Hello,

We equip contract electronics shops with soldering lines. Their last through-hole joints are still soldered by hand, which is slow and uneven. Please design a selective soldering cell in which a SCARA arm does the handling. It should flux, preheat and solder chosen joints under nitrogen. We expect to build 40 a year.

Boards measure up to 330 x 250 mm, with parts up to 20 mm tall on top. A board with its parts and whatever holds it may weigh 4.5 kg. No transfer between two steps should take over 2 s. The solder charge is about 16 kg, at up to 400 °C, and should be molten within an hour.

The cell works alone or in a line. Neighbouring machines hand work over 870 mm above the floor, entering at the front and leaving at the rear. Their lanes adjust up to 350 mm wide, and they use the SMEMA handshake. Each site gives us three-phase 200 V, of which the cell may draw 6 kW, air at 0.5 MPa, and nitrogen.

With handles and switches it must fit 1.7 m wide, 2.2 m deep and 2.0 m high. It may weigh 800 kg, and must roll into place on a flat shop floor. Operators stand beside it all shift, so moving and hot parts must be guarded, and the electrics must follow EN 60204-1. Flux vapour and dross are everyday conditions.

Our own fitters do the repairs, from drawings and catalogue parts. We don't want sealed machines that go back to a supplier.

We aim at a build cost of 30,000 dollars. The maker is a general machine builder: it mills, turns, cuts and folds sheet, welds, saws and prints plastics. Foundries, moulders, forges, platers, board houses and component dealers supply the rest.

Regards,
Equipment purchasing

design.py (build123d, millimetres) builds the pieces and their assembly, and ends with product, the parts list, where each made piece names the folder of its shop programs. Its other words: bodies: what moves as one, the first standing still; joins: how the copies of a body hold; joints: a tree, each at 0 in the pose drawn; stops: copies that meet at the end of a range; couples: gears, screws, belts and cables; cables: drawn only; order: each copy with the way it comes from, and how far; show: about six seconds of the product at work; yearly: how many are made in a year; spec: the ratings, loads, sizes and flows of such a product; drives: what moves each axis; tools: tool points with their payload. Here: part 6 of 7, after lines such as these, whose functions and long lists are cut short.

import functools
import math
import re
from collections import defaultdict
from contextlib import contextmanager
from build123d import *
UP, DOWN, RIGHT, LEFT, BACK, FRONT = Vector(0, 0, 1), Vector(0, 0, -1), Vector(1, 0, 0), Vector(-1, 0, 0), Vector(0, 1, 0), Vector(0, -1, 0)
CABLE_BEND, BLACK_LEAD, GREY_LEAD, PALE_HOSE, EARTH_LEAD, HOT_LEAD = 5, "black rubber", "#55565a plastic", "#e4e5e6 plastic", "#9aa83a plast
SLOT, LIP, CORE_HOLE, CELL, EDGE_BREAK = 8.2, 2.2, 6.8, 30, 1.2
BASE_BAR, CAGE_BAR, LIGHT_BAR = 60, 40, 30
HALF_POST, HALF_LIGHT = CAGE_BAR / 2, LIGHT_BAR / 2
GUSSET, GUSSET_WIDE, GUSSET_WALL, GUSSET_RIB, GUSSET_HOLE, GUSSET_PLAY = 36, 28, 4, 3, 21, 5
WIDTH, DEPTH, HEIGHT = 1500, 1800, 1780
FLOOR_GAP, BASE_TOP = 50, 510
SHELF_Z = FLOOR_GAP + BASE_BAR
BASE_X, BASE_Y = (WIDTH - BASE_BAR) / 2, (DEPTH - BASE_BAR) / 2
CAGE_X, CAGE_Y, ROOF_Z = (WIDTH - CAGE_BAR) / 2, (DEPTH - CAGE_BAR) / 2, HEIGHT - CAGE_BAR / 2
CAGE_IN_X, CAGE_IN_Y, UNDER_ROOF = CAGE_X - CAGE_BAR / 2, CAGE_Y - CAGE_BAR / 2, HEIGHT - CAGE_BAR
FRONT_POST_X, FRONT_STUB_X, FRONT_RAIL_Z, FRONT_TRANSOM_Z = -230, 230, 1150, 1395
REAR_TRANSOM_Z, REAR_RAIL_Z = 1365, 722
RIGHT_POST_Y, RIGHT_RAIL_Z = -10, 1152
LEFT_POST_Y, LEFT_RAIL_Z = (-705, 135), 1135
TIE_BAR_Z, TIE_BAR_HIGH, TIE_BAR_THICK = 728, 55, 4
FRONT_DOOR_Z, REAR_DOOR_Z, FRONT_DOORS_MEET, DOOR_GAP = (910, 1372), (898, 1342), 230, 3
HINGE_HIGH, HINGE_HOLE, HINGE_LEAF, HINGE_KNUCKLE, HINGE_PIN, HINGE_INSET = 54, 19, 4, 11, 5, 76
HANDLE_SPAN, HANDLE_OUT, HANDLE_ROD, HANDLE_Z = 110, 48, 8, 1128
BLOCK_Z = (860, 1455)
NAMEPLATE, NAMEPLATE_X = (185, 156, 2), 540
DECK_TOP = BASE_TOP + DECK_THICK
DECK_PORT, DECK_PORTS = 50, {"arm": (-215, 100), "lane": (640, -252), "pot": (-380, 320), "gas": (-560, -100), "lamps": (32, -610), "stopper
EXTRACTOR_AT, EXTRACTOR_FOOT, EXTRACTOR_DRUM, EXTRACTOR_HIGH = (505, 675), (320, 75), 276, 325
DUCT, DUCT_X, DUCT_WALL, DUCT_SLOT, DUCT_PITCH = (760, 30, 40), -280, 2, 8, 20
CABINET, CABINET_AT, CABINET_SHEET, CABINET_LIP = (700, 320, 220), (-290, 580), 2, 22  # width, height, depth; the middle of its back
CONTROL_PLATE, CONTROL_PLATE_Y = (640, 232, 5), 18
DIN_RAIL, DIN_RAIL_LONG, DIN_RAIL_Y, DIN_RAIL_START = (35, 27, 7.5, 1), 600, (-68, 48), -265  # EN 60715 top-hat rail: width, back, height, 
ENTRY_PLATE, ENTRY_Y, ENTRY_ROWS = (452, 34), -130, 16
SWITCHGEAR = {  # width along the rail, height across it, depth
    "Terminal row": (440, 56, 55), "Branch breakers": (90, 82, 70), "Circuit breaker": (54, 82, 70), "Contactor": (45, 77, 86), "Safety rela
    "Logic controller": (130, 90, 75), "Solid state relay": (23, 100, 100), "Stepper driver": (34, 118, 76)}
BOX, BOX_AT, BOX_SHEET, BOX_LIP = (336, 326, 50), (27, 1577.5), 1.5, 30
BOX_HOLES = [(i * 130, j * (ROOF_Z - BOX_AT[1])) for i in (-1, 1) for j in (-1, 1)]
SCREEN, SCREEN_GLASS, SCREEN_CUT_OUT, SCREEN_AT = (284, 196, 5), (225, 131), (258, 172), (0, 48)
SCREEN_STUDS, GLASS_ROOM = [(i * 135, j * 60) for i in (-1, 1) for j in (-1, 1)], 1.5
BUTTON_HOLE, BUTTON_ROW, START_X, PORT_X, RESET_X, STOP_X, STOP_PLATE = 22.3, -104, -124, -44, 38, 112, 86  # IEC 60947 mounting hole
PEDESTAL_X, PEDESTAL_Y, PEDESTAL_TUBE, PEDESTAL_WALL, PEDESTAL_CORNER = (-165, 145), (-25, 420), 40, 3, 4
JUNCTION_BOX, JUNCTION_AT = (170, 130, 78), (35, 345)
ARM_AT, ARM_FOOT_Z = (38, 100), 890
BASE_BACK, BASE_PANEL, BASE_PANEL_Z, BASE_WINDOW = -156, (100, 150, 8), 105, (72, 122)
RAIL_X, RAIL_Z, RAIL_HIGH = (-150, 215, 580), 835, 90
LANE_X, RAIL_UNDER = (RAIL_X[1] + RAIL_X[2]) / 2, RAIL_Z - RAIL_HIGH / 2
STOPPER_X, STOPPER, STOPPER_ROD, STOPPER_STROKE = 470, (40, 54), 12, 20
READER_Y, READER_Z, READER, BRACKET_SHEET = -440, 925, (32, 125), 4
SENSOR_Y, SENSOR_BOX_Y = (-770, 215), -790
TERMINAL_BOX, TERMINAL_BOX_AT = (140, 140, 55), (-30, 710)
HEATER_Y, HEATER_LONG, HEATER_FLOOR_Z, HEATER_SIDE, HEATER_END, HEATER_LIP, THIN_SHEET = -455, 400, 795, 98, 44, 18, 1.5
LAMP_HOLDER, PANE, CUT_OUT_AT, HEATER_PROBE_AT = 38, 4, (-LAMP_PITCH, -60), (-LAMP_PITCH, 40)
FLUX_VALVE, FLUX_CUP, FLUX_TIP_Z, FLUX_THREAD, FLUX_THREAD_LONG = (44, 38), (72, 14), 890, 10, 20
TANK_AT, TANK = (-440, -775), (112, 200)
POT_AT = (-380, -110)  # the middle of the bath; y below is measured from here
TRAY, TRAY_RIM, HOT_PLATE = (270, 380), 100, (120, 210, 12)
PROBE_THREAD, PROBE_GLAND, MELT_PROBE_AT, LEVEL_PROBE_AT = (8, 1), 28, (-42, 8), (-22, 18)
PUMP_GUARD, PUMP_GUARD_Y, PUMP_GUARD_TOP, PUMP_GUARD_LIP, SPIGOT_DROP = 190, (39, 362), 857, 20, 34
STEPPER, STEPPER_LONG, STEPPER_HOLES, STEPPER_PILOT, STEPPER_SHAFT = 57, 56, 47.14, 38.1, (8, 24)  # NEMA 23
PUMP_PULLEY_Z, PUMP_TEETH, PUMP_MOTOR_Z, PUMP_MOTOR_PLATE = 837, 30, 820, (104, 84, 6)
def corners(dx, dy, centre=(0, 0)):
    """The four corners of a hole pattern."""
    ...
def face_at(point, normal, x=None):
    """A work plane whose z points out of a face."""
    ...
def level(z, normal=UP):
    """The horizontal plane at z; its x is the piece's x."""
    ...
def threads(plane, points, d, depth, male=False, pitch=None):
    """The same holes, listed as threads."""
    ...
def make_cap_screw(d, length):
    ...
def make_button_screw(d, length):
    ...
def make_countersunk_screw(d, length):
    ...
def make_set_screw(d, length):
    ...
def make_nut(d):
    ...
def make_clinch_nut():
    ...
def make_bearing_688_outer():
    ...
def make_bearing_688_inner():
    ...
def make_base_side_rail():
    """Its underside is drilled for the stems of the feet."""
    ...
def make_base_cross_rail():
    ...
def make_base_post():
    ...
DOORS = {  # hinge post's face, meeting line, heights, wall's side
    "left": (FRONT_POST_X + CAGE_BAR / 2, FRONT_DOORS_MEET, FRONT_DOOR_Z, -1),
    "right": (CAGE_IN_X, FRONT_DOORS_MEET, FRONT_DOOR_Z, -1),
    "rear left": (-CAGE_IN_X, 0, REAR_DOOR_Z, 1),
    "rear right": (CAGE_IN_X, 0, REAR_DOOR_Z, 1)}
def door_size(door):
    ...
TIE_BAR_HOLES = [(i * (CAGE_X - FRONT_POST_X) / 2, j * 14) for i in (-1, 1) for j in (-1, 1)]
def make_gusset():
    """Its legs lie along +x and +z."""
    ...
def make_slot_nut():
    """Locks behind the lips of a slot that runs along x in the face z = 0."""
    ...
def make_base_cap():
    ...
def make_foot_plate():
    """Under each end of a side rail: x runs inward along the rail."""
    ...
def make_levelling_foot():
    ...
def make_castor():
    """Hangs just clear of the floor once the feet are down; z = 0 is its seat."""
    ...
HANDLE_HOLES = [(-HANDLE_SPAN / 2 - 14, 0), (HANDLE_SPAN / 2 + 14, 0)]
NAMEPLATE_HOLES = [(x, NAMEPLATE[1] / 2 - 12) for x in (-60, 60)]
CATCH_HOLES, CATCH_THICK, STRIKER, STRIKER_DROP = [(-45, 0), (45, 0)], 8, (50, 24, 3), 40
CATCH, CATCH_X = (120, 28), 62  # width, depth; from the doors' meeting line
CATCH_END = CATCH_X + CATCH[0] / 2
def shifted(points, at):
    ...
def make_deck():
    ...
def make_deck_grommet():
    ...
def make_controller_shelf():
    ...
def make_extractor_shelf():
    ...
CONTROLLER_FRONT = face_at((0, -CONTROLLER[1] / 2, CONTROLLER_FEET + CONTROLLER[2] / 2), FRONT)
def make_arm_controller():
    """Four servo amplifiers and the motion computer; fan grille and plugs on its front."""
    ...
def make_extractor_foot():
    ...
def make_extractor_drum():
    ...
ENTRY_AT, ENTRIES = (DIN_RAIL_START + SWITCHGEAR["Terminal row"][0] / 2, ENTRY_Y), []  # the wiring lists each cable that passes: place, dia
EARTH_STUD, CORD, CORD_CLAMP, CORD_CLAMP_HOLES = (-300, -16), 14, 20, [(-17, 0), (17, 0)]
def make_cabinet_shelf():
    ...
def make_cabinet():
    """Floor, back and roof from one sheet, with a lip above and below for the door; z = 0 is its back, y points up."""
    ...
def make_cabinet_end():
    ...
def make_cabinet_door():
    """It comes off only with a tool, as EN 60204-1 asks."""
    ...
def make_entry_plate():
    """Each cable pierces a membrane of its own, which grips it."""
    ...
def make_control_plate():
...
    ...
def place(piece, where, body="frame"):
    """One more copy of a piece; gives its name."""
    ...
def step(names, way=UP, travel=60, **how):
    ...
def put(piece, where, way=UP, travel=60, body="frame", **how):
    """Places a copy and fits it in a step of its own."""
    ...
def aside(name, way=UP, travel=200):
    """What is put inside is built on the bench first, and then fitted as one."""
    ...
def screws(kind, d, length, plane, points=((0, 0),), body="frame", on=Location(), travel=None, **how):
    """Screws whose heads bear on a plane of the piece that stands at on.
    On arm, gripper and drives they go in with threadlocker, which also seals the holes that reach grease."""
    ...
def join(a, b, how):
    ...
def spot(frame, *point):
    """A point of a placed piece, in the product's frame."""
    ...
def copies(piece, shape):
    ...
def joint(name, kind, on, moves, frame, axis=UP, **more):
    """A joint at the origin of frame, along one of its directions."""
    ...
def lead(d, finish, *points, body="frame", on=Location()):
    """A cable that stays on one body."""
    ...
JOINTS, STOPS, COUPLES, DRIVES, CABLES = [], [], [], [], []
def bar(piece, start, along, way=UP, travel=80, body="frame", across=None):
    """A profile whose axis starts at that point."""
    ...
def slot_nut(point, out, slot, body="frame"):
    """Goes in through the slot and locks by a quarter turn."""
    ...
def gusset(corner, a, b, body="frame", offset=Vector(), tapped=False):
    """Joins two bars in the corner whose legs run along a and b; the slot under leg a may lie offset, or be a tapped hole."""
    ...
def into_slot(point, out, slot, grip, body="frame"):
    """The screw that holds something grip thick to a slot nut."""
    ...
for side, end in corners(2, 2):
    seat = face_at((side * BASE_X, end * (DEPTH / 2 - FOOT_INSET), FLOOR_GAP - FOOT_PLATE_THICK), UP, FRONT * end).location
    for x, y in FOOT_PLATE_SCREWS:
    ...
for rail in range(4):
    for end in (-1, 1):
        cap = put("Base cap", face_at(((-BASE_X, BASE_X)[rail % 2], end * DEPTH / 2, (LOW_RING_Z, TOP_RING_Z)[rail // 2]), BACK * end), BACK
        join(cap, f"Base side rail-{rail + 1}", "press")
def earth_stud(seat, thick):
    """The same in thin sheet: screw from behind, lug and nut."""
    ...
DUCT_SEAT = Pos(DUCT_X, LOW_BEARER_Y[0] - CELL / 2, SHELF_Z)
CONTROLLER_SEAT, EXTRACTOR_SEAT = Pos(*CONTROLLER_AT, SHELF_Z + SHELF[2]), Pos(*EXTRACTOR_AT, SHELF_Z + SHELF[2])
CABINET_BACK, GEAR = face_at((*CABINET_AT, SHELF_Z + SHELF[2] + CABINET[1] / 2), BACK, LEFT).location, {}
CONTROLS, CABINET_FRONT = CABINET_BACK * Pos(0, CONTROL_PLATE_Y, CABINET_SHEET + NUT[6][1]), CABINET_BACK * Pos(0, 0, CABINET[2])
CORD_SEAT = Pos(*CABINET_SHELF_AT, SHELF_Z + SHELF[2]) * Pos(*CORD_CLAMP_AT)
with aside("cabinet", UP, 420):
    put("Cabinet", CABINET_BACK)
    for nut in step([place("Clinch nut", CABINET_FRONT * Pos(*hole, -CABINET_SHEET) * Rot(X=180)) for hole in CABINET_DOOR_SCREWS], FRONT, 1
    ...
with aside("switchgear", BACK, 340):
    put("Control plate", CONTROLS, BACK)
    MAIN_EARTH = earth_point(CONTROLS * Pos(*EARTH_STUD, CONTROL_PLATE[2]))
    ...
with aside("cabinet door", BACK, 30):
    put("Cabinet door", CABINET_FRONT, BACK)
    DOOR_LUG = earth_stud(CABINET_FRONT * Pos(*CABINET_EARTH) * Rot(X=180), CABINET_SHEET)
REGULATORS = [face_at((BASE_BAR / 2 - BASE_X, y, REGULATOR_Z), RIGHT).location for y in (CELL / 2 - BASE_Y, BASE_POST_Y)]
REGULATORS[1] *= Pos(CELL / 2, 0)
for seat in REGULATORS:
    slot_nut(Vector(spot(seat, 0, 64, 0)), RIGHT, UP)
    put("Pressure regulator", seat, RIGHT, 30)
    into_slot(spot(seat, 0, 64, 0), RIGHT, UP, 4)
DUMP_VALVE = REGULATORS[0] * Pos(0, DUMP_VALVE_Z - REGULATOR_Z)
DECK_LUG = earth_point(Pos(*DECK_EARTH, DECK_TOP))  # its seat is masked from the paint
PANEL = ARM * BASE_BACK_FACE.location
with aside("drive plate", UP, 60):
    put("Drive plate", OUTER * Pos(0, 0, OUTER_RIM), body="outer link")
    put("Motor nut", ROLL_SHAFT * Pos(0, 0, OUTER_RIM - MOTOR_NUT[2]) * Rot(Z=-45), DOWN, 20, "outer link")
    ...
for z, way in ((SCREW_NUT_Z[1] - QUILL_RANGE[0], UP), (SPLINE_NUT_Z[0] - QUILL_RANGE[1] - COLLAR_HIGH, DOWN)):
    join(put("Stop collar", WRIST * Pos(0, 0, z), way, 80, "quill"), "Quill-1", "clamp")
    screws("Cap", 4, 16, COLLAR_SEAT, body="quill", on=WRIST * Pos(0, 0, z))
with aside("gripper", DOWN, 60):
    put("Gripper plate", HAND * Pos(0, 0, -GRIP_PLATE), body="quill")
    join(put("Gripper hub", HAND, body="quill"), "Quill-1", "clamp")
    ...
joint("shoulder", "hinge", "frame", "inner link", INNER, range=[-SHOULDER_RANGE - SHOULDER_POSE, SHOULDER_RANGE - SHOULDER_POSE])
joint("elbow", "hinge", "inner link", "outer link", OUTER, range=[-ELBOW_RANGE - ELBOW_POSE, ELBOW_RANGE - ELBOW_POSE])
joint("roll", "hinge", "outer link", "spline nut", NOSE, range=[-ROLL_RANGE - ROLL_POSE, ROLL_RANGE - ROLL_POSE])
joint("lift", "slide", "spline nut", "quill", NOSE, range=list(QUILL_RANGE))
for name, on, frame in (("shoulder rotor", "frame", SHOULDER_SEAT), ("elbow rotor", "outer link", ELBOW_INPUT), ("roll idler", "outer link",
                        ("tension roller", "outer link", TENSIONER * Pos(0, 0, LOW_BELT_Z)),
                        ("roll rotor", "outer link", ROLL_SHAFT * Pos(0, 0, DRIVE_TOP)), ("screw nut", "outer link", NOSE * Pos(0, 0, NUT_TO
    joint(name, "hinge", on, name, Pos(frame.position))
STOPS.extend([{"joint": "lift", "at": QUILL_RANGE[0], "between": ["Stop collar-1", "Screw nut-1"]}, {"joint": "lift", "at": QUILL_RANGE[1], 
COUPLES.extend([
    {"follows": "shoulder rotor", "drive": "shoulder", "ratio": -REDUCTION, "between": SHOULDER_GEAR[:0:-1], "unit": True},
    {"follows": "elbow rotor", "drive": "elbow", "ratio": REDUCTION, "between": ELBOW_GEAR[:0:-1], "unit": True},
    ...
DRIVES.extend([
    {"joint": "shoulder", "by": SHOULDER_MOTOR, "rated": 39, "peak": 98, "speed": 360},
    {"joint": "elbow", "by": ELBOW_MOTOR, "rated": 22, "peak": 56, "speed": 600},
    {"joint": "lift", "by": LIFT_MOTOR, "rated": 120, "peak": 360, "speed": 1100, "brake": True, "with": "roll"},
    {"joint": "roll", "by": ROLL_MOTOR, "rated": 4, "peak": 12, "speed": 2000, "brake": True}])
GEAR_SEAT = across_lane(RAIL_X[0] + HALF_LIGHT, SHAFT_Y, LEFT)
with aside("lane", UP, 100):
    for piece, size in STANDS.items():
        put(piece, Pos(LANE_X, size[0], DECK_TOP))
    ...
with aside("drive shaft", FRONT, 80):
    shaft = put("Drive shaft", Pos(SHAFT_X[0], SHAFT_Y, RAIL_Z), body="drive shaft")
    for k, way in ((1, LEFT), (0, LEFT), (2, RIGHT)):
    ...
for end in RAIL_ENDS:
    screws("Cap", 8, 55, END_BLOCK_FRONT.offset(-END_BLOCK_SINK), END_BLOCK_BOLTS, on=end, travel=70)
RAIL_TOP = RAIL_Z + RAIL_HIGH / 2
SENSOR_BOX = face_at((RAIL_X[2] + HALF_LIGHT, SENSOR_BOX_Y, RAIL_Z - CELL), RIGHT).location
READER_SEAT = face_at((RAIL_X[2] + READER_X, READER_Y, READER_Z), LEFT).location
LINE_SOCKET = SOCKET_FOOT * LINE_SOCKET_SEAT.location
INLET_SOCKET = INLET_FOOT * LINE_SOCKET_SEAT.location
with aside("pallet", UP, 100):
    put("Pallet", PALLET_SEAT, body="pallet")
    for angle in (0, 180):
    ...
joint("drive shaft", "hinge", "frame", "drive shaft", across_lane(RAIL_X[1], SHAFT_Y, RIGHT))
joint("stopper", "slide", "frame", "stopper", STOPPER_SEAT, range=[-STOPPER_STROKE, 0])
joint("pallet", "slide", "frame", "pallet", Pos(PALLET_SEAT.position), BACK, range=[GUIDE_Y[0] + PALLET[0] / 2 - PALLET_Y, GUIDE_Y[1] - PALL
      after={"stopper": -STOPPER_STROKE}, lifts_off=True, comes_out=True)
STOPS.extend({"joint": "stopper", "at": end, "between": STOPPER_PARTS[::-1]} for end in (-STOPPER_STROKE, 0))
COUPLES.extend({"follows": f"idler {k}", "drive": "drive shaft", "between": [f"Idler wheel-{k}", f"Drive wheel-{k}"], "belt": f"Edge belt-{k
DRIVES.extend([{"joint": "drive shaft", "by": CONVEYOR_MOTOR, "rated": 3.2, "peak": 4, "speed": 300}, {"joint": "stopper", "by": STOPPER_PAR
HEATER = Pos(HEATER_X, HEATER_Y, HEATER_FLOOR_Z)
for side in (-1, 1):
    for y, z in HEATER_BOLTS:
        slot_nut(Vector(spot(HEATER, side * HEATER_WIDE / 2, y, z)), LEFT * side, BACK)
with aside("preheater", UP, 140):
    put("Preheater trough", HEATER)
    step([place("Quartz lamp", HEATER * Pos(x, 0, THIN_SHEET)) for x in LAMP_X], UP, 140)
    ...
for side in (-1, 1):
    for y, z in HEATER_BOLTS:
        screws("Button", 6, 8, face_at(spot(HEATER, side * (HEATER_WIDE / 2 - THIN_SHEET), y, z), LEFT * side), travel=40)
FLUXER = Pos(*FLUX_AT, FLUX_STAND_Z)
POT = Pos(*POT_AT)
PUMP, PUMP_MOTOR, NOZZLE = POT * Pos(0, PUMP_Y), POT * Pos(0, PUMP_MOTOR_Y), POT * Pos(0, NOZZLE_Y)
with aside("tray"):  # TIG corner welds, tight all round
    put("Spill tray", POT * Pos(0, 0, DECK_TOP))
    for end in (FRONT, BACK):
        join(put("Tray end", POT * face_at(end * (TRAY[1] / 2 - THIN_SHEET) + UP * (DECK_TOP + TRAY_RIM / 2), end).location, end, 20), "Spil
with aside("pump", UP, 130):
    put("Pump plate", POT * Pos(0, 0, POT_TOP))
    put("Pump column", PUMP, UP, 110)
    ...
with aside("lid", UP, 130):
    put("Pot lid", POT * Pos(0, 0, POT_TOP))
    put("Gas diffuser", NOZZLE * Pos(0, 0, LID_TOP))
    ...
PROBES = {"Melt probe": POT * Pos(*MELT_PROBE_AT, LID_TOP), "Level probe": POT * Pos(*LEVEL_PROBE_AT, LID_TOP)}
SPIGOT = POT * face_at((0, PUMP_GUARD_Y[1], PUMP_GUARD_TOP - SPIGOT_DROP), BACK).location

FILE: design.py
with aside("guard", UP, 100):
    put("Pump guard", POT * Pos(0, PUMP_GUARD_MIDDLE, PUMP_GUARD_TOP) * Rot(Y=180))
    put("Hose spigot", SPIGOT, BACK, 20)
    put("Ring nut", SPIGOT * Pos(0, 0, -THIN_SHEET - 5), FRONT, 20)
screws("Button", 4, 6, level(POT_TOP + THIN_SHEET), shifted(PUMP_GUARD_HOLES, (0, PUMP_GUARD_MIDDLE)), on=POT)

joint("pump", "hinge", "frame", "pump", PUMP * Pos(0, 0, PUMP_BEARING_Z[1]))
joint("pump rotor", "hinge", "frame", "pump rotor", PUMP_MOTOR * Pos(0, 0, PUMP_MOTOR_Z))
COUPLES.append({"follows": "pump rotor", "drive": "pump", "between": ["Pump motor pulley-1", "Pump pulley-1"], "belt": "Pump belt-1"})
DRIVES.append({"joint": "pump", "by": PUMP_MOTOR_PARTS, "rated": 0.3, "peak": 1.1, "speed": 7200})  # 900 rpm lift the solder 170 to the nozzle's tip

# ---------------------------------------------------------------- Cage

made("Tie bar", "aluminium 5052-H32", "#c4c6ca anodised aluminium")
made("Nameplate", "aluminium 5052-H32", "#d5d9e6 paint")
bought("Post cap", "end cap 40 x 40 with a ribbed peg", "black plastic", "PA6", 6)
bought("Panel block", "panel block for slot 8", "#d6d8dc plastic", "PA6", 12)
bought("Door switch", "guard lock 24 V, 1 kN, with reversible bolt, 40 N magnet, coded safety switch and manual release, keeps its state without current, on its bracket", "#8d9096 plastic", "PA6-GF30", 250)
bought("Door striker", "coded steel striker with a tongue, for a guard lock", "zinc steel", "steel", 37)
bought("Hinge fixed leaf", "profile hinge 56 x 54", "#d0d2d6 paint", "zinc", 45)
bought("Hinge door leaf", "profile hinge 56 x 54", "#d0d2d6 paint", "zinc", 35)
bought("Door handle", "bow handle 110, front fixing", "chrome", "stainless steel 304", 95)


def rail(piece, start, along, length, ups=(UP,), size=LIGHT_BAR, way=UP, across=None):
    """A rail between two posts, with gussets above or below it at both ends."""
    bar(piece, start, along, way, across=across)
    for up in ups:
        gusset(Vector(start) + up * (size / 2), along, up)
        gusset(Vector(start) + along * length + up * (size / 2), -along, up)


SLOT_LINE = HALF_POST - CELL / 2  # how far the cage's posts stand inside the base's outer slot
for side, end in corners(2, 2):
    post = bar("Corner post", (side * CAGE_X, end * CAGE_Y, BASE_TOP), UP)
    join(put("Post cap", Pos(side * CAGE_X, end * CAGE_Y, HEIGHT), UP, 20), post, "press")
    gusset((side * CAGE_X, end * CAGE_IN_Y, BASE_TOP), FRONT * end, UP, offset=RIGHT * side * SLOT_LINE)
bar("Wall post", (FRONT_POST_X, -CAGE_Y, BASE_TOP), UP)
gusset((FRONT_POST_X + HALF_POST, -CAGE_Y, BASE_TOP), RIGHT, UP, offset=FRONT * SLOT_LINE)
for side, y in ((1, RIGHT_POST_Y), (-1, LEFT_POST_Y[0]), (-1, LEFT_POST_Y[1])):
    bar("Wall post", (side * CAGE_X, y, BASE_TOP), UP)
    gusset((side * CAGE_X, y + HALF_POST, BASE_TOP), BACK, UP, offset=RIGHT * side * SLOT_LINE)

rail("Front light rail", (-CAGE_IN_X, -CAGE_Y, FRONT_RAIL_Z), RIGHT, CAGE_IN_X + FRONT_POST_X - HALF_POST, (UP, DOWN), way=FRONT)
rail("Front transom", (FRONT_POST_X + HALF_POST, -CAGE_Y, FRONT_TRANSOM_Z), RIGHT, CAGE_IN_X - FRONT_POST_X - HALF_POST, size=CAGE_BAR, way=FRONT)
bar("Front stub", (FRONT_STUB_X, -CAGE_Y, FRONT_TRANSOM_Z + HALF_POST), UP)
gusset((FRONT_STUB_X + HALF_POST, -CAGE_Y, FRONT_TRANSOM_Z + HALF_POST), RIGHT, UP)
rail("Roof cross bar", (-CAGE_IN_X, CAGE_Y, REAR_RAIL_Z), RIGHT, 2 * CAGE_IN_X, (DOWN,), way=BACK)
rail("Top cross rail", (-CAGE_IN_X, CAGE_Y, REAR_TRANSOM_Z), RIGHT, 2 * CAGE_IN_X, size=CAGE_BAR, way=BACK)
bar("Rear stub", (0, CAGE_Y, REAR_TRANSOM_Z + HALF_POST), UP)
for side in (-1, 1):
    gusset((side * HALF_POST, CAGE_Y, REAR_TRANSOM_Z + HALF_POST), RIGHT * side, UP)

LEFT_BAY = LEFT_POST_Y[1] - LEFT_POST_Y[0] - CAGE_BAR
rail("Side light rail", (-CAGE_X, LEFT_POST_Y[0] + HALF_POST, LEFT_RAIL_Z), BACK, LEFT_BAY, (UP, DOWN), way=LEFT)
rail("Side light rail", (-CAGE_X, LEFT_POST_Y[0] + HALF_POST, UNDER_ROOF - HALF_LIGHT), BACK, LEFT_BAY, (DOWN,), way=LEFT)
rail("Window sill", (CAGE_X, -CAGE_IN_Y, RIGHT_RAIL_Z), BACK, CAGE_IN_Y + RIGHT_POST_Y - HALF_POST, (DOWN,), 2 * LIGHT_BAR, RIGHT)
bar("Window stile", (CAGE_X, HALF_LIGHT - CAGE_IN_Y, RIGHT_RAIL_Z + LIGHT_BAR), UP, RIGHT)
gusset((CAGE_X, LIGHT_BAR - CAGE_IN_Y, RIGHT_RAIL_Z + LIGHT_BAR), BACK, UP)
gusset((CAGE_X, RIGHT_POST_Y - HALF_POST, RIGHT_RAIL_Z + LIGHT_BAR), FRONT, UP)
rail("Side light rail", (CAGE_X, LIGHT_BAR - CAGE_IN_Y, UNDER_ROOF - HALF_LIGHT), BACK, LEFT_BAY, (DOWN,), way=RIGHT)

for end in (-1, 1):
    rail("Top cross rail", (-CAGE_IN_X, end * CAGE_Y, ROOF_Z), RIGHT, 2 * CAGE_IN_X, (DOWN,), CAGE_BAR)
for side in (-1, 1):
    bar("Top side rail", (side * CAGE_X, -CAGE_IN_Y, ROOF_Z), BACK)
    for end in (-1, 1):
        if (side, end) != (1, -1):
            gusset((side * CAGE_X, end * CAGE_IN_Y, UNDER_ROOF), FRONT * end, DOWN)
for x, y, along in ((FRONT_POST_X, -CAGE_Y, LEFT), (FRONT_STUB_X, -CAGE_Y, RIGHT), (0, CAGE_Y, RIGHT), (CAGE_X, RIGHT_POST_Y, BACK), (-CAGE_X, LEFT_POST_Y[0], FRONT), (-CAGE_X, LEFT_POST_Y[1], BACK)):
    gusset(Vector(x, y, UNDER_ROOF) + along * HALF_POST, along, DOWN)
rail("Roof cross bar", (-CAGE_IN_X, 0, ROOF_Z), RIGHT, 2 * CAGE_IN_X, (FRONT,))
for start in (-CAGE_IN_Y, HALF_LIGHT):
    rail("Roof bar", (0, start, ROOF_Z), BACK, CAGE_IN_Y - HALF_LIGHT, (RIGHT,))

seat = face_at(((CAGE_X + FRONT_POST_X) / 2, -DEPTH / 2, TIE_BAR_Z), FRONT).location
for x, y in TIE_BAR_HOLES:
    slot_nut(Vector(spot(seat, x, y, 0)), FRONT, UP)
put("Tie bar", seat, FRONT, 20)
screws("Button", 6, 12, level(TIE_BAR_THICK), TIE_BAR_HOLES, on=seat)

BLOCKS = [  # foot, the way into the opening, the way of the slot
    *[((-CAGE_IN_X, -CAGE_Y, z), RIGHT, UP) for z in BLOCK_Z], ((FRONT_POST_X - HALF_POST, -CAGE_Y, BLOCK_Z[1]), LEFT, UP),
    *[((-CAGE_X, LEFT_POST_Y[0] + HALF_POST, z), BACK, UP) for z in BLOCK_Z], *[((CAGE_X, RIGHT_POST_Y - HALF_POST, z), FRONT, UP) for z in BLOCK_Z],
    *[((CAGE_X, (RIGHT_POST_Y - CAGE_Y) / 2, RIGHT_RAIL_Z + k * LIGHT_BAR), UP * k, BACK) for k in (-1, 1)], ((CAGE_X, CAGE_IN_Y, RIGHT_RAIL_Z), FRONT, UP)]
for foot, out, slot in BLOCKS:
    slot_nut(Vector(foot), out, slot)
    put("Panel block", face_at(foot, out, slot), out, 20)
    into_slot(foot, out, slot, GUSSET_WALL)

seat = face_at((NAMEPLATE_X, -CAGE_IN_Y, ROOF_Z - NAMEPLATE_HOLES[0][1]), BACK, LEFT).location
for x, y in NAMEPLATE_HOLES:
    slot_nut(Vector(spot(seat, x, y, 0)), BACK, RIGHT)
put("Nameplate", seat, BACK, 20)
screws("Button", 6, 10, level(NAMEPLATE[2]), NAMEPLATE_HOLES, on=seat)
DOOR_PAIRS = [(FRONT_DOORS_MEET, -1, FRONT_TRANSOM_Z), (0, 1, REAR_TRANSOM_Z)]
for x, end, z in [(meet + side * CATCH_X, end, z) for meet, end, z in DOOR_PAIRS for side in (-1, 1)]:  # one for each door, in the order of DOORS
    seat = face_at((x, end * CAGE_IN_Y, z), FRONT * end, RIGHT * end).location
    for u, v in CATCH_HOLES:
        slot_nut(Vector(spot(seat, u, v, 0)), FRONT * end, RIGHT)
    put("Door switch", seat, FRONT * end, 30)
    screws("Button", 6, 16, level(CATCH_THICK), CATCH_HOLES, on=seat)

# ---------------------------------------------------------------- Doors

for door, (post, meet, (z0, z1), end) in DOORS.items():
    body, kind, (wide, high) = f"{door} door", door.split()[0].capitalize(), door_size(door)
    across, out = RIGHT * math.copysign(1, meet - post), BACK * end
    edge = Vector(post, end * (DEPTH / 2 - HALF_LIGHT), z0) + across * DOOR_GAP
    with aside(body, out, 60):
        bar("Front door stile" if end < 0 else "Rear door stile", edge + across * HALF_LIGHT, UP, body=body)
        for z in (HALF_LIGHT, high - HALF_LIGHT):
            bar(f"{kind} door rail", edge + across * LIGHT_BAR + UP * z, across, across, body=body)
        bar("Front door stile" if end < 0 else "Rear door stile", edge + across * (wide - HALF_LIGHT), UP, across, body=body)
        for u, along in ((LIGHT_BAR, across), (wide - LIGHT_BAR, -across)):
            gusset(edge + across * u + UP * LIGHT_BAR, along, UP, body)
            gusset(edge + across * u + UP * (high - LIGHT_BAR), along, DOWN, body)
        grip = face_at(edge + across * (wide - HALF_LIGHT) + out * HALF_LIGHT + UP * (HANDLE_Z - z0), out, UP).location
        for x, y in HANDLE_HOLES:
            slot_nut(Vector(spot(grip, x, y, 0)), out, UP, body)
        put("Door handle", grip, out, 20, body)
        screws("Button", 6, 12, level(4), HANDLE_HOLES, body, grip)
        catch = edge + across * (wide - HALF_LIGHT) - out * HALF_LIGHT + UP * (high - STRIKER_DROP)
        slot_nut(catch, -out, UP, body)
        striker = put("Door striker", face_at(catch, -out, UP), -out, 20, body)
        into_slot(catch, -out, UP, STRIKER[2], body)
        if end > 0:
            foot = edge + across * (wide / 2) + UP * LIGHT_BAR
            slot_nut(foot, UP, across, body)
            put("Panel block", face_at(foot, UP, across), UP, 20, body)
            into_slot(foot, UP, across, GUSSET_WALL, body)
    for z in (HINGE_INSET, high - HINGE_INSET):
        seat = face_at(edge + across * (HALF_LIGHT - HINGE_HOLE) + out * HALF_LIGHT + UP * z, out, across).location
        for leaf, owner in ((-1, "frame"), (1, body)):
            slot_nut(Vector(spot(seat, leaf * HINGE_HOLE, 0, 0)), out, UP, owner)
        step([place("Hinge fixed leaf", seat), place("Hinge door leaf", seat, body)], out, 20)
        for leaf, owner in ((-1, "frame"), (1, body)):
            screws("Button", 6, 12, level(HINGE_LEAF), [(leaf * HINGE_HOLE, 0)], owner, seat)
    JOINTS.append({"name": body, "type": "hinge", "on": "frame", "moves": body, "at": spot(seat, 0, 0, HINGE_KNUCKLE / 2 + 0.5), "axis": list(across.cross(out)), "range": [0, 170]})
    STOPS.append({"joint": body, "at": 0, "between": [striker, f"Door switch-{1 + list(DOORS).index(door)}"]})

# ---------------------------------------------------------------- Operator box

made("Operator box, Box back", "steel DC01", "#d2d2d0 paint")
SCREEN_UNIT, STOP_UNIT = "touch panel 10 inch, 24 V 12 W", "emergency stop and main switch, rotary, three poles 32 A with two auxiliary contacts"
BARREL = threads(level(0), [(0, 0)], 22, 16, True, 1)
bought("Touch screen", SCREEN_UNIT, "#222024 plastic", "PC-ABS V0", 950, threads=threads(level(0), SCREEN_STUDS, 4, 10, True))
bought("Screen glass", SCREEN_UNIT, "#33353f paint", "glass", 60)
bought("Start button", "lit push button 24 V, 22 mm", "#8a8d90 plastic", "PC", 30, threads=BARREL)
bought("Data port", "panel USB port, 22 mm", "#3b3b3e plastic", "PC", 20, threads=BARREL)
bought("Reset button", "push button 24 V, 22 mm", "black plastic", "PC", 30, threads=BARREL)
bought("Stop switch", STOP_UNIT, "#e8c252 plastic", "PC V0", 70, threads=BARREL)
bought("Stop switch block", STOP_UNIT, "dark grey plastic", "PA6-GF30 V0", 110)
bought("Stop switch knob", STOP_UNIT, "#a5281e plastic", "PC V0", 30)
bought("Cable entry", "push-in cable entry for a 32 mm hole, with strain relief", "black rubber", "TPE", 6)
BOX_BACK = face_at((BOX_AT[0], -DEPTH / 2, BOX_AT[1]), FRONT).location
BOX_FACE = BOX_BACK * Pos(0, 0, BOX_SHEET + BOX[2])
for x, y in BOX_HOLES:
    slot_nut(Vector(spot(BOX_BACK, x, y, 0)), FRONT, RIGHT)
with aside("box back", FRONT, 60):
    put("Box back", BOX_BACK, FRONT)
    step([place("Cable entry", BOX_BACK * Pos(*port)) for port in BOX_PORTS], FRONT, 10)
    BACK_LUG = earth_stud(BOX_BACK * Pos(*BACK_EARTH, BOX_SHEET), BOX_SHEET)
with aside("operator box", FRONT, 60):
    put("Operator box", BOX_FACE * Rot(Y=180))
    BOX_LUG = earth_stud(BOX_FACE * Rot(Y=180) * BOX_EARTH.location, BOX_SHEET)
    join(*step([place(piece, BOX_FACE * Pos(*SCREEN_AT)) for piece in ("Screen glass", "Touch screen")], FRONT), "glue")
    step([place("Nut M4", BOX_FACE * Pos(*stud, -BOX_SHEET) * Rot(X=180)) for stud in shifted(SCREEN_STUDS, SCREEN_AT)], BACK, 70)
    for pieces, at in zip((["Start button"], ["Data port"], ["Reset button"], ["Stop switch", "Stop switch knob"]), BUTTONS):
        step([place(piece, BOX_FACE * Pos(*at)) for piece in pieces], FRONT)
        put("Ring nut", BOX_FACE * Pos(*at, -BOX_SHEET - 5), BACK, 70)
    put("Stop switch block", BOX_FACE * Pos(*BUTTONS[-1]), BACK, 70)
screws("Button", 6, 10, level(2 * BOX_SHEET), BOX_HOLES, on=BOX_BACK)

# ---------------------------------------------------------------- Wiring and hoses of the cell

LANE_TOP_Z, LANE_STEP, LANES, DROP_Y, ABOVE_DECK = BASE_TOP - BASE_BAR - 14, 7, 14, CABINET_AT[1] - 80, DECK_TOP + 55
FIELD_SIDE, GEAR_SIDE = list(enumerate(GEAR["Terminal row-1"][::2])), GEAR["Terminal row-1"][1::2]


def terminal(device, k):
    return GEAR[device][k].position


def down(port, dx=0, dy=0, z=ABOVE_DECK):
    """A point over one of the deck's ports."""
    return Vector(*DECK_PORTS[port], z) + (dx, dy, 0)


def into_cabinet(d, k, well):
    """Through the entry plate, and up into the terminal that lies over it."""
    x, y, z = (CABINET_BACK.inverse() * well).position
    row, under = ENTRY_Y + ENTRY_ROWS * (k % 2 - 0.5), CONTROL_PLATE_Y + DIN_RAIL_Y[0] - SWITCHGEAR["Terminal row"][1] / 2
    ENTRIES.append(((x, row), d))
    return [Vector(spot(CABINET_BACK, x, *p)) for p in ((row, CABINET_SHEET + 2), (row, z - 5), (under, z - 5))]


def field(d, finish, *points):
    """From a device, by these points, into the harness under the deck, down behind the cabinet, and to the next free terminal."""
    (mouth, *inside), last = into_cabinet(d, *FIELD_SIDE.pop()), Vector(points[-1])
    y, z = DROP_Y - 12 * (len(FIELD_SIDE) // LANES), LANE_TOP_Z - LANE_STEP * (len(FIELD_SIDE) % LANES)
    corner = [(last.X, y, z)] if min(abs(last.X - mouth.X), abs(last.Y - y)) > 2 * CABLE_BEND * d else []
    lead(d, finish, *points, (last.X, last.Y, z), *corner, (mouth.X, y, z), (mouth.X, y, mouth.Z), mouth, *inside)


def bridge(d, finish, *points, high=150):
    """A wire inside the cabinet: its last run loops out toward the door."""
    (*start, a, b), y = map(Vector, points), CONTROLS.position.Y + high
    lead(d, finish, *start, a, (a.X, y, a.Z), (b.X, y, b.Z), b)


CORD_X, CORD_Y, CORD_Z = CORD_SEAT.position + UP * (CORD_CLAMP / 2)
INLET = into_cabinet(CORD, *FIELD_SIDE.pop(0))
lead(CORD, BLACK_LEAD, (CORD_X, DEPTH / 2 + 60, CORD / 2), (CORD_X, CORD_Y - 200, CORD / 2), (CORD_X, CORD_Y - 200, CORD_Z), (CORD_X, CORD_Y + 30, CORD_Z), INLET[0] + FRONT * 30, *INLET)
for lug, k in ((MAIN_EARTH, 0), (CABINET_LUG, -1), (DOOR_LUG, -1)):
    bridge(4, EARTH_LEAD, spot(lug, *LUG_END), spot(lug, 36, 0, LUG_END[2]), GEAR_SIDE.pop(k).position, high=110)
field(4, EARTH_LEAD, spot(DECK_LUG, *LUG_END), spot(DECK_LUG, 40, 0, LUG_END[2]), down("arm", -10, 16, ABOVE_DECK - 10), down("arm", -10, 16, DECK_TOP))
for k, device in enumerate(GEAR):
    for n, finish in ((0, "#7a4a2c plastic"), (2, "#2f4f9a plastic")) if k else ():
        bridge(3, finish, GEAR_SIDE.pop(0).position, terminal(device, n), high=140 + 4 * k)
for a, b in (("Branch breakers-1", "Circuit breaker-1"), ("Circuit breaker-1", "Contactor-1"), ("Contactor-1", "Contactor-2"), ("Contactor-2", "Safety relay-1"), ("Safety relay-1", "Power supply-1"), ("Power supply-1", "Logic controller-1"),
             ("Logic controller-1", "Solid state relay-1"), ("Solid state relay-1", "Solid state relay-2"), ("Solid state relay-2", "Stepper driver-1"), ("Stepper driver-1", "Stepper driver-2")):
    bridge(3, BLACK_LEAD, terminal(a, 1), terminal(b, 3), high=140)

# Controller and arm
CONTROLLER_FACE = CONTROLLER_SEAT * CONTROLLER_FRONT.location
for k, (finish, socket) in enumerate(zip((BLACK_LEAD, GREY_LEAD), BASE_SOCKETS)):
    plug, end, lane = Vector(spot(CONTROLLER_FACE, -150, 45 - 55 * k, 14)), Vector(spot(PANEL, *socket, BASE_PANEL[2] + 46)), 330 - 12 * k
    port = down("arm", 0, 12 * math.copysign(1, end.Y - ARM_AT[1]), end.Z)
    out, loop_x, loop_z, run_x, run_z = plug + FRONT * (85 - 15 * k), plug.X + 110 + 20 * k, 150 - 20 * k, 175 + 12 * k, 415 - 25 * k
    lead(10, BLACK_LEAD, plug, out, (loop_x, out.Y, out.Z), (loop_x, out.Y, loop_z), (run_x, out.Y, loop_z), (run_x, out.Y, run_z), (run_x - 25, -640, run_z), (run_x - 25, port.Y, lane), (port.X, port.Y, lane), port, end)
for k, x in enumerate((-70, 10, 90)):  # motor power; stop circuit and link to the logic controller; control supply
    plug = Vector(spot(CONTROLLER_FACE, x, -58, 14))
    field(8, BLACK_LEAD, plug, plug + FRONT * (70 + 12 * k), (205 - 12 * k, plug.Y - 55 - 12 * k, 150), (200 - 12 * k, plug.Y - 20 - 12 * k, 260))

# Operator box and doors: behind the transom and down the wall post
POST_BACK, SWITCH_SIDE = -CAGE_IN_Y + 9, STOP_X - SWITCH_BLOCK[0] / 2
for side in (-1, 1):  # mains to and from the switch: four cores of 4 mm2 each, like the cord
    start, run_x, run_y, z = Vector(spot(BOX_FACE, STOP_X + side * CORD / 2, BUTTON_ROW, -12 - SWITCH_BLOCK[2])), FRONT_POST_X + 8 * side, POST_BACK + 14, FRONT_TRANSOM_Z - 8 * side
    field(CORD, GREY_LEAD, start, start + BACK * (125 + 8 * side), (-40, run_y, z), (run_x, run_y, z), (run_x, run_y, 720), down("mains", 8 * side, 0, 620))
for k, (d, *start) in enumerate(((5, (SWITCH_SIDE, BUTTON_ROW - 22, -30)), (6, (0, SCREEN_AT[1] - SCREEN_CUT_OUT[1] / 2 + 1.5, -24), (0, BUTTON_ROW, -24)))):  # both stop channels; screen and buttons
    x, y = BOX_PORTS[0][0], BOX_PORTS[0][1] + 10 * k - 5
    mouth, z, run_x = Vector(spot(BOX_BACK, x, y, 0)), FRONT_TRANSOM_Z - 4 - 10 * k, FRONT_POST_X - 16 + 10 * k
    field(d, GREY_LEAD, *[spot(BOX_FACE, *p) for p in (*start, (x, y, start[-1][2]))], mouth + BACK * 75, (mouth.X - 130, POST_BACK, z), (run_x, POST_BACK, z), (run_x, POST_BACK, 680), down("front", 6 + 9 * k, -8))
for lug in (BOX_LUG, BACK_LUG):  # to the switch's earth terminal
    lead(3, EARTH_LEAD, spot(lug, *LUG_END), spot(lug, 45, 0, LUG_END[2]), spot(BOX_FACE, -10, BUTTON_ROW - 42, -24), spot(BOX_FACE, 55, BUTTON_ROW - 20, -17), spot(BOX_FACE, SWITCH_SIDE, BUTTON_ROW - 20, -17))
for x in (middle + side for middle, _ in BUTTONS[:3] for side in (-2, 2)):
    lead(3, GREY_LEAD, (x, BUTTON_ROW + 11, -26), (x, SCREEN_AT[1] - SCREEN_CUT_OUT[1] / 2 + 2, -26), on=BOX_FACE)
field(4, GREY_LEAD, (FRONT_DOORS_MEET - CATCH_END, 4 - CAGE_IN_Y, FRONT_TRANSOM_Z - 32), (FRONT_DOORS_MEET - CATCH_END - 38, 4 - CAGE_IN_Y, FRONT_TRANSOM_Z - 32), (0, POST_BACK, FRONT_TRANSOM_Z - 22), (FRONT_POST_X + 2, POST_BACK, FRONT_TRANSOM_Z - 22),
      (FRONT_POST_X + 2, POST_BACK, 680), down("front", 16, 2))
field(4, GREY_LEAD, (-CATCH_END, CAGE_IN_Y - 4, REAR_TRANSOM_Z), (-CAGE_X + 12, CAGE_IN_Y - 4, REAR_TRANSOM_Z), (-CAGE_X + 12, CAGE_IN_Y - 4, ABOVE_DECK), (45 - BASE_X, CAGE_IN_Y - 90, ABOVE_DECK - 30))
for x, end, z in DOOR_PAIRS:  # from one lock of a pair to the other
    lead(4, GREY_LEAD, *[(x + u, end * (CAGE_IN_Y - CATCH[1] - v), z - 30) for u, v in ((-30, 0), (-30, 27), (30, 27), (30, 0))])

# Preheater: the lamps lie side by side between two leads, and the cut-out in one of them
CUT_OUT_TABS = [Vector(spot(HEATER, *CUT_OUT_AT, -10)) + RIGHT * 10 * side for side in (-1, 1)]

for j, (_, y) in enumerate(LAMP_FEET):
    for a, b in zip(LAMP_X, LAMP_X[1:]):
        lead(3.5, HOT_LEAD, (a + 10, y, 20), (b - 10, y, 20), on=HEATER)
    way = Vector(*HEATER_PORT, 0) + (6 * j - 3, 0, 0)
    ends = [(LAMP_X[3], y - 10, 10), (LAMP_X[3], y - 60, 10), (3, y - 120, 14), way + UP * 14] if j else [(LAMP_X[1], y + 10, 14), (LAMP_X[1], y + 35, 14), way + (-27, 20, 14), way + UP * 14]
    run = [spot(HEATER, *p) for p in (*ends, way + DOWN * 60)]
    if j:
        field(3.5, HOT_LEAD, *run, down("lamps", 3))
    else:
        lead(3.5, HOT_LEAD, *run, CUT_OUT_TABS[1] + (40, 0, -50), CUT_OUT_TABS[1] + RIGHT * 40, CUT_OUT_TABS[1])
field(3.5, HOT_LEAD, CUT_OUT_TABS[0], CUT_OUT_TABS[0] + LEFT * 25, CUT_OUT_TABS[0] + (-25, 0, -60), down("lamps", -3, 0, 660), down("lamps", -3))
field(3, HOT_LEAD, spot(HEATER, *HEATER_PROBE_AT, -16), spot(HEATER, *HEATER_PROBE_AT, -90), down("lamps", -3, 10, 640), down("lamps", -3, 10))
field(3, EARTH_LEAD, spot(HEATER_LUG, *LUG_END), spot(HEATER_LUG, 40, 0, LUG_END[2]), spot(HEATER_LUG, 40, 0, 60), down("lamps", 12))

# Solder unit and fluxer
for d, x in ((8, -2.2), (4, 4.1)):  # heater with earth; thermocouple
    field(d, HOT_LEAD, *[spot(POT, x, y, POT_LEAD_Z) for y in (HOT_PLATE[1] / 2, DECK_PORTS["pot"][1] - POT_AT[1])], down("pot", x))
field(6, BLACK_LEAD, spot(PUMP_MOTOR, 14, 0, PUMP_MOTOR_Z - STEPPER_LONG), spot(PUMP_MOTOR, 14, 0, 680), down("pot", 14, 0, 670))
for k, seat in enumerate(PROBES.values()):
    top = Vector(spot(seat, 0, 0, PROBE_GLAND))
    field(3, HOT_LEAD, top, top + UP * 25, down("gas", 8, 4 + 10 * k, top.Z + 25), down("gas", 8, 4 + 10 * k))
GAS_Z = GAS_END.position.Z
field(4, HOT_LEAD, spot(GAS_END, 11, 0, 55), spot(GAS_END, 45, 0, 55), down("gas", 10, -10, GAS_Z), down("gas", 10, -10))
field(4, GREY_LEAD, spot(FLUXER, 10, -FLUX_VALVE[0] / 2, 26), spot(FLUXER, 10, -215, 26), down("front", -14, 6))
TANK_TOP = Vector(*TANK_AT, DECK_TOP + TANK[1] + 10)
lead(4, PALE_HOSE, TANK_TOP + (0, 8, 0), TANK_TOP + (0, 8, 100), spot(FLUXER, -10, -150, 18), spot(FLUXER, -10, -FLUX_VALVE[0] / 2, 18))
field(4, GREY_LEAD, TANK_TOP + (8, 0, 0), TANK_TOP + (8, 0, 45), down("front", -16, -4, TANK_TOP.Z + 45), down("front", -16, -4))

# Conveyor
field(6, BLACK_LEAD, spot(GEAR_SEAT, -108, -10, -30), spot(GEAR_SEAT, -180, -10, -30), down("front", 4, 12))
SENSOR_PORT, LANE_SIDE_X = Vector(spot(SENSOR_BOX, 24, -38, 28)), DECK_PORTS["lane"][0]
lead(4, GREY_LEAD, (RAIL_X[2] + 12, SENSOR_Y[0] + 22, RAIL_TOP + 7), (RAIL_X[2] + 46, SENSOR_Y[0] + 22, RAIL_TOP + 7), spot(SENSOR_BOX, 16, 30, 32), spot(SENSOR_BOX, 16, -14, 32))
lead(26, PALE_HOSE, SENSOR_PORT, (LANE_SIDE_X, -600, SENSOR_PORT.Z), (LANE_SIDE_X, -400, SENSOR_PORT.Z + 5))  # spiral wrap round the next two
for k in (-1, 1):
    field(9, PALE_HOSE, SENSOR_PORT + UP * 5 * k, (LANE_SIDE_X, -600, SENSOR_PORT.Z + 5 * k), (LANE_SIDE_X, -400, SENSOR_PORT.Z + 5 + 5 * k), (LANE_SIDE_X, -290 + 22 * k, SENSOR_PORT.Z - 35 + 25 * k), down("lane", 0, 6 * k - 6, 620))
field(10, PALE_HOSE, spot(READER_SEAT, 0, 0, -14), (LANE_SIDE_X - 10, READER_Y, READER_Z + 4), (LANE_SIDE_X + 14, READER_Y + 170, READER_Z - 20), down("lane", 10, 45, 790), down("lane", 6, 12, 620))
field(4, GREY_LEAD, (RAIL_X[2] + 12, SENSOR_Y[1] + 22, RAIL_TOP + 7), (LANE_SIDE_X - 10, SENSOR_Y[1] + 22, RAIL_TOP + 7), down("stopper", -10, 0, RAIL_TOP - 20), down("stopper", -10))
STOPPER_SWITCHES, BOX_GLAND = Vector(STOPPER_X + 14, STOPPER_Y + STOPPER[0] / 2, RAIL_UNDER + 40), Vector(spot(LANE_BOX, -TERMINAL_BOX[0] / 2, -40, 24))
lead(4, GREY_LEAD, STOPPER_SWITCHES, (STOPPER_SWITCHES.X, 470, STOPPER_SWITCHES.Z), (STOPPER_SWITCHES.X, 470, BOX_GLAND.Z), (STOPPER_SWITCHES.X, -210, BOX_GLAND.Z), (BOX_GLAND.X, -210, BOX_GLAND.Z), BOX_GLAND)
field(6, GREY_LEAD, BOX_GLAND + DOWN * 18, down("lane", -14, 0, BOX_GLAND.Z - 18))
field(6, BLACK_LEAD, spot(LINE_SOCKET, 0, 0, -24), spot(LINE_SOCKET, 0, 0, -70), spot(LINE_SOCKET, 150, -60, -70))

# Air and nitrogen: through the regulators, and the air through the dump valve, to the valve terminal, and from there to each user
VALVES = [Vector(*JUNCTION_AT, ARM_FOOT_Z) + (-JUNCTION_BOX[0] / 2, 12 * k - 54, 20) for k in range(10)]


def behind_valves(k, dx, dy, z):
    """From a port of the valve terminal down through the deck."""
    x = PEDESTAL_X[0] - 25 - 5 * (k % 3)
    return VALVES[k], (x, VALVES[k].Y, VALVES[k].Z), (x, VALVES[k].Y, 760), down("arm", dx, dy, 620), down("arm", dx, dy, z)


for k, hole in enumerate(BASE_AIR):
    end = Vector(spot(PANEL, *hole, BASE_PANEL[2] + 4))
    lead(4, PALE_HOSE, VALVES[k], VALVES[k] + LEFT * (120 + 10 * k), end + LEFT * (70 + 10 * k), end)
for k in (2, 3):
    lead(6, PALE_HOSE, *behind_valves(k, 14, 8 * k - 20, 425 - 8 * k), (STOPPER_X, 300, 425 - 8 * k), down("stopper", 4, 9 * k - 22, 425 - 8 * k), down("stopper", 4, 9 * k - 22, 740),
         (STOPPER_X + 20 * k - 50, DECK_PORTS["stopper"][1] + 10, 750), (STOPPER_X + 20 * k - 50, 440, RAIL_UNDER + 12 * k - 8), (STOPPER_X + 20 * k - 50, STOPPER_Y + STOPPER[0] / 2, RAIL_UNDER + 12 * k - 8))
lead(4, HOT_LEAD, *behind_valves(4, -14, -4, 420), down("gas", -8, -12, 420), down("gas", -8, -12, GAS_Z), spot(GAS_END, 0, 0, 156), spot(GAS_END, 0, 0, 70))
lead(4, PALE_HOSE, *behind_valves(5, -14, 4, 412), down("gas", -6, 10, 412), down("gas", -6, 10, LID_TOP + 30), spot(CLEANER, -24, 0, 9), spot(CLEANER, -3, 0, 7))
lead(4, PALE_HOSE, *behind_valves(6, -19, 0, 404), down("front", -6, 16, 404), down("front", -6, 16, TANK_TOP.Z + 70), TANK_TOP + (-6, -6, 70), TANK_TOP + (-6, -6, 0))
for k, seat in enumerate(REGULATORS):
    outlet, z = Vector(spot(seat, 20, 0, 28)), 396 - 8 * k
    if k:
        lead(6, PALE_HOSE, *behind_valves(8, -7, 0, z), (outlet.X, outlet.Y + 90, z), outlet + BACK * 90, outlet)
    else:
        dump_in, dump_out = (Vector(spot(DUMP_VALVE, *port)) for port in DUMP_PORTS)
        lead(6, PALE_HOSE, outlet, outlet + BACK * 60, dump_in + BACK * 60, dump_in)
        lead(6, PALE_HOSE, *behind_valves(7, 7, 0, z), (dump_out.X + 30, dump_out.Y + 160, z), dump_out + BACK * 70, dump_out)
    inlet, x = Vector(spot(seat, -20, 0, 28)), BASE_BAR / 2 - BASE_X + 8 + 10 * k
    lead(6, PALE_HOSE, inlet, inlet + FRONT * 22, inlet + (0, -22, -115), (x, inlet.Y + 90, SHELF_Z + 25), (x, inlet.Y + 110, 3), (x, DEPTH / 2 + 60, 3))  # from the shop, beside the mains cord
field(4, GREY_LEAD, spot(REGULATORS[1], 17, 17, 50), spot(REGULATORS[1], 30, 30, 110))
for k, start in enumerate((Vector(spot(REGULATORS[0], 17, 17, 50)), Vector(spot(DUMP_VALVE, 0, 0, 74)))):  # pressure switch and dump valve, through the duct
    left, right = (Vector(spot(DUCT_SEAT, side * (DUCT[0] / 2 + 24), 10 * k - 5, DUCT[2] / 2)) for side in (-1, 1))
    field(4, GREY_LEAD, start, start + (50, 12, 0), (start.X + 50, -700, left.Z), left + FRONT * 70, left, right)
field(6, GREY_LEAD, *behind_valves(9, 20, 0, ABOVE_DECK)[:-1])

# Extractor: its cord, and the hose to the pump guard
DRUM = EXTRACTOR_SEAT.position
field(8, BLACK_LEAD, DRUM + (0, -EXTRACTOR_FOOT[0] / 2, 30), DRUM + (0, -EXTRACTOR_FOOT[0] / 2 - 70, 30))
field(6, BLACK_LEAD, spot(INLET_SOCKET, 0, 0, -24), spot(INLET_SOCKET, 0, 0, -70), down("lamps", 0, -12, 640), down("lamps", 0, -12, 300), (0, 300, 300))  # the inlet's handshake
HOSE_MOUTH = Vector(spot(SPIGOT, 0, 0, 28))
lead(28, BLACK_LEAD, DRUM + Vector(EXTRACTOR_DRUM / 2, 0, 215).rotate(Axis.Z, 10), DRUM + (235, 40, 215), DRUM + (235, -60, 40), DRUM + (190, -230, 40), DRUM + (-100, -200, 150), (HOSE_MOUTH.X, 560, 270), (HOSE_MOUTH.X, 560, HOSE_MOUTH.Z), HOSE_MOUTH)


if __name__ == "__main__":
    assembly = Compound(children=[
        *copies("Base side rail", make_base_side_rail()),  # Base side rail
        *copies("Base cross rail", make_base_cross_rail()),  # Base cross rail
        *copies("Slot nut", make_slot_nut()),  # Slot nut
        *copies("Gusset", make_gusset()),  # Gusset
        *copies("Button screw M6x12", make_button_screw(6, 12)),  # Button screw M6x12
        *copies("Foot plate", make_foot_plate()),  # Foot plate
        *copies("Cap screw M6x20", make_cap_screw(6, 20)),  # Cap screw M6x20
        *copies("Levelling foot", make_levelling_foot()),  # Levelling foot
        *copies("Nut M12", make_nut(12)),  # Nut M12
        *copies("Castor", make_castor()),  # Castor
        *copies("Base post", make_base_post()),  # Base post
        *copies("Base cap", make_base_cap()),  # Base cap
        *copies("Wiring duct", make_wiring_duct()),  # Wiring duct
        *copies("Button screw M6x10", make_button_screw(6, 10)),  # Button screw M6x10
        *copies("Duct lid", make_duct_lid()),  # Duct lid
        *copies("Controller shelf", make_controller_shelf()),  # Controller shelf
        *copies("Extractor shelf", make_extractor_shelf()),  # Extractor shelf
        *copies("Arm controller", make_arm_controller()),  # Arm controller
        *copies("Cap screw M5x8", make_cap_screw(5, 8)),  # Cap screw M5x8
        *copies("Extractor foot", make_extractor_foot()),  # Extractor foot
        *copies("Extractor drum", make_extractor_drum()),  # Extractor drum
        *copies("Cap screw M5x12", make_cap_screw(5, 12)),  # Cap screw M5x12
        *copies("Cabinet shelf", make_cabinet_shelf()),  # Cabinet shelf
        *copies("Cord clamp", make_cord_clamp()),  # Cord clamp
        *copies("Cap screw M5x25", make_cap_screw(5, 25)),  # Cap screw M5x25
        *copies("Cabinet", make_cabinet()),  # Cabinet
        *copies("Clinch nut", make_clinch_nut()),  # Clinch nut
        *copies("Cabinet end", make_cabinet_end()),  # Cabinet end
        *copies("Entry plate", make_entry_plate()),  # Entry plate
        *copies("Button screw M5x10", make_button_screw(5, 10)),  # Button screw M5x10
        *copies("Earth lug", make_earth_lug()),  # Earth lug
        *copies("Nut M5", make_nut(5)),  # Nut M5
        *copies("Button screw M6x20", make_button_screw(6, 20)),  # Button screw M6x20
        *copies("Nut M6", make_nut(6)),  # Nut M6
        *copies("Cap screw M6x8", make_cap_screw(6, 8)),  # Cap screw M6x8
        *copies("Control plate", make_control_plate()),  # Control plate
        *copies("Mounting rail", make_mounting_rail()),  # Mounting rail
        *copies("Terminal row", make_terminal_row()),  # Terminal row
        *copies("Branch breakers", make_branch_breakers()),  # Branch breakers
        *copies("Button screw M5x8", make_button_screw(5, 8)),  # Button screw M5x8
        *copies("Circuit breaker", make_circuit_breaker()),  # Circuit breaker
        *copies("Contactor", make_contactor()),  # Contactor
        *copies("Safety relay", make_safety_relay()),  # Safety relay
        *copies("Power supply", make_power_supply()),  # Power supply
        *copies("Logic controller", make_logic_controller()),  # Logic controller
        *copies("Solid state relay", make_solid_state_relay()),  # Solid state relay
        *copies("Stepper driver", make_stepper_driver()),  # Stepper driver
        *copies("Cabinet door", make_cabinet_door()),  # Cabinet door
        *copies("Pressure regulator", make_pressure_regulator()),  # Pressure regulator
        *copies("Dump valve", make_dump_valve()),  # Dump valve
        *copies("Deck", make_deck()),  # Deck
        *copies("Deck grommet", make_deck_grommet()),  # Deck grommet
        *copies("Pedestal foot", make_pedestal_foot()),  # Pedestal foot
        *copies("Pedestal leg", make_pedestal_leg()),  # Pedestal leg
        *copies("Pedestal cross tube", make_pedestal_cross_tube()),  # Pedestal cross tube
        *copies("Pedestal side tube", make_pedestal_side_tube()),  # Pedestal side tube
        *copies("Pedestal top", make_pedestal_top()),  # Pedestal top
        *copies("Cap screw M8x20", make_cap_screw(8, 20)),  # Cap screw M8x20
        *copies("Valve terminal", make_valve_terminal()),  # Valve terminal
        *copies("Dowel", make_dowel()),  # Dowel
        *copies("Arm base", make_arm_base()),  # Arm base
        *copies("Cap screw M8x30", make_cap_screw(8, 30)),  # Cap screw M8x30
        *copies("Motor flange", make_motor_flange()),  # Motor flange
        *copies("Pilot seal", make_pilot_seal()),  # Pilot seal
        *copies("Shoulder motor", make_shoulder_motor()),  # Shoulder motor
        *copies("Shoulder rotor", make_shoulder_rotor()),  # Shoulder rotor
        *copies("Cap screw M5x14", make_cap_screw(5, 14)),  # Cap screw M5x14
        *copies("Shoulder seal", make_shoulder_seal()),  # Shoulder seal
        *copies("Shoulder circular spline", make_shoulder_circular_spline()),  # Shoulder circular spline
        *copies("Shoulder flexspline", make_shoulder_flexspline()),  # Shoulder flexspline
        *copies("Shoulder wave generator", make_shoulder_wave_generator()),  # Shoulder wave generator
        *copies("Cap screw M5x35", make_cap_screw(5, 35)),  # Cap screw M5x35
        *copies("Shoulder buffer", make_shoulder_buffer()),  # Shoulder buffer
        *copies("Conduit fitting", make_conduit_fitting()),  # Conduit fitting
        *copies("Connector plate", make_connector_plate()),  # Connector plate
        *copies("Arm socket", make_arm_socket()),  # Arm socket
        *copies("Air fitting", make_air_fitting()),  # Air fitting
        *copies("Board spacer", make_board_spacer()),  # Board spacer
        *copies("Encoder cell board", make_encoder_cell_board()),  # Encoder cell board
        *copies("Button screw M3x6", make_button_screw(3, 6)),  # Button screw M3x6
        *copies("Button screw M4x14", make_button_screw(4, 14)),  # Button screw M4x14
        *copies("Inner link", make_inner_link()),  # Inner link
        *copies("Output seal", make_output_seal()),  # Output seal
        *copies("Stop sleeve", make_stop_sleeve()),  # Stop sleeve
        *copies("Elbow buffer", make_elbow_buffer()),  # Elbow buffer
        *copies("Countersunk screw M6x16", make_countersunk_screw(6, 16)),  # Countersunk screw M6x16
        *copies("Cap screw M8x25", make_cap_screw(8, 25)),  # Cap screw M8x25
        *copies("Link cap", make_link_cap()),  # Link cap
        *copies("Button screw M4x8", make_button_screw(4, 8)),  # Button screw M4x8
        *copies("Outer link", make_outer_link()),  # Outer link
        *copies("Elbow motor", make_elbow_motor()),  # Elbow motor
        *copies("Elbow rotor", make_elbow_rotor()),  # Elbow rotor
        *copies("Elbow seal", make_elbow_seal()),  # Elbow seal
        *copies("Elbow circular spline", make_elbow_circular_spline()),  # Elbow circular spline
        *copies("Elbow flexspline", make_elbow_flexspline()),  # Elbow flexspline
        *copies("Elbow wave generator", make_elbow_wave_generator()),  # Elbow wave generator
        *copies("Cap screw M5x22", make_cap_screw(5, 22)),  # Cap screw M5x22
        *copies("Cap screw M6x25", make_cap_screw(6, 25)),  # Cap screw M6x25
        *copies("Spline nut ring", make_spline_nut_ring()),  # Spline nut ring
        *copies("Spline nut", make_spline_nut()),  # Spline nut
        *copies("Cap screw M4x12", make_cap_screw(4, 12)),  # Cap screw M4x12
        *copies("Spline pulley", make_spline_pulley()),  # Spline pulley
        *copies("Cap screw M4x25", make_cap_screw(4, 25)),  # Cap screw M4x25
        *copies("Roller stud", make_roller_stud()),  # Roller stud
        *copies("Tension roller", make_tension_roller()),  # Tension roller
        *copies("Roll idler", make_roll_idler()),  # Roll idler
        *copies("Bearing 688 outer", make_bearing_688_outer()),  # Bearing 688 outer
        *copies("Bearing 688 inner", make_bearing_688_inner()),  # Bearing 688 inner
        *copies("Wave spring", make_wave_spring()),  # Wave spring
        *copies("Roll output belt", make_roll_output_belt()),  # Roll output belt
        *copies("Drive plate", make_drive_plate()),  # Drive plate
        *copies("Motor nut", make_motor_nut()),  # Motor nut
        *copies("Roll motor", make_roll_motor()),  # Roll motor
        *copies("Roll rotor", make_roll_rotor()),  # Roll rotor
        *copies("Cap screw M4x18", make_cap_screw(4, 18)),  # Cap screw M4x18
        *copies("Roll pinion", make_roll_pinion()),  # Roll pinion
        *copies("Set screw M3x5", make_set_screw(3, 5)),  # Set screw M3x5
        *copies("Brake plate", make_brake_plate()),  # Brake plate
        *copies("Brake", make_brake()),  # Brake
        *copies("Brake disc", make_brake_disc()),  # Brake disc
        *copies("Countersunk screw M4x10", make_countersunk_screw(4, 10)),  # Countersunk screw M4x10
        *copies("Cap screw M4x10", make_cap_screw(4, 10)),  # Cap screw M4x10
        *copies("Link board", make_link_board()),  # Link board
        *copies("Roll motor belt", make_roll_motor_belt()),  # Roll motor belt
        *copies("Plate post", make_plate_post()),  # Plate post
        *copies("Cap screw M5x18", make_cap_screw(5, 18)),  # Cap screw M5x18
        *copies("Nut plate", make_nut_plate()),  # Nut plate
        *copies("Screw nut ring", make_screw_nut_ring()),  # Screw nut ring
        *copies("Screw nut", make_screw_nut()),  # Screw nut
        *copies("Quill", make_quill()),  # Quill
        *copies("Screw pulley", make_screw_pulley()),  # Screw pulley
        *copies("Cap screw M4x16", make_cap_screw(4, 16)),  # Cap screw M4x16
        *copies("Wrist motor", make_wrist_motor()),  # Wrist motor
        *copies("Wrist rotor", make_wrist_rotor()),  # Wrist rotor
        *copies("Lift pinion", make_lift_pinion()),  # Lift pinion
        *copies("Lift belt", make_lift_belt()),  # Lift belt
        *copies("Cap screw M5x80", make_cap_screw(5, 80)),  # Cap screw M5x80
        *copies("Stop collar", make_stop_collar()),  # Stop collar
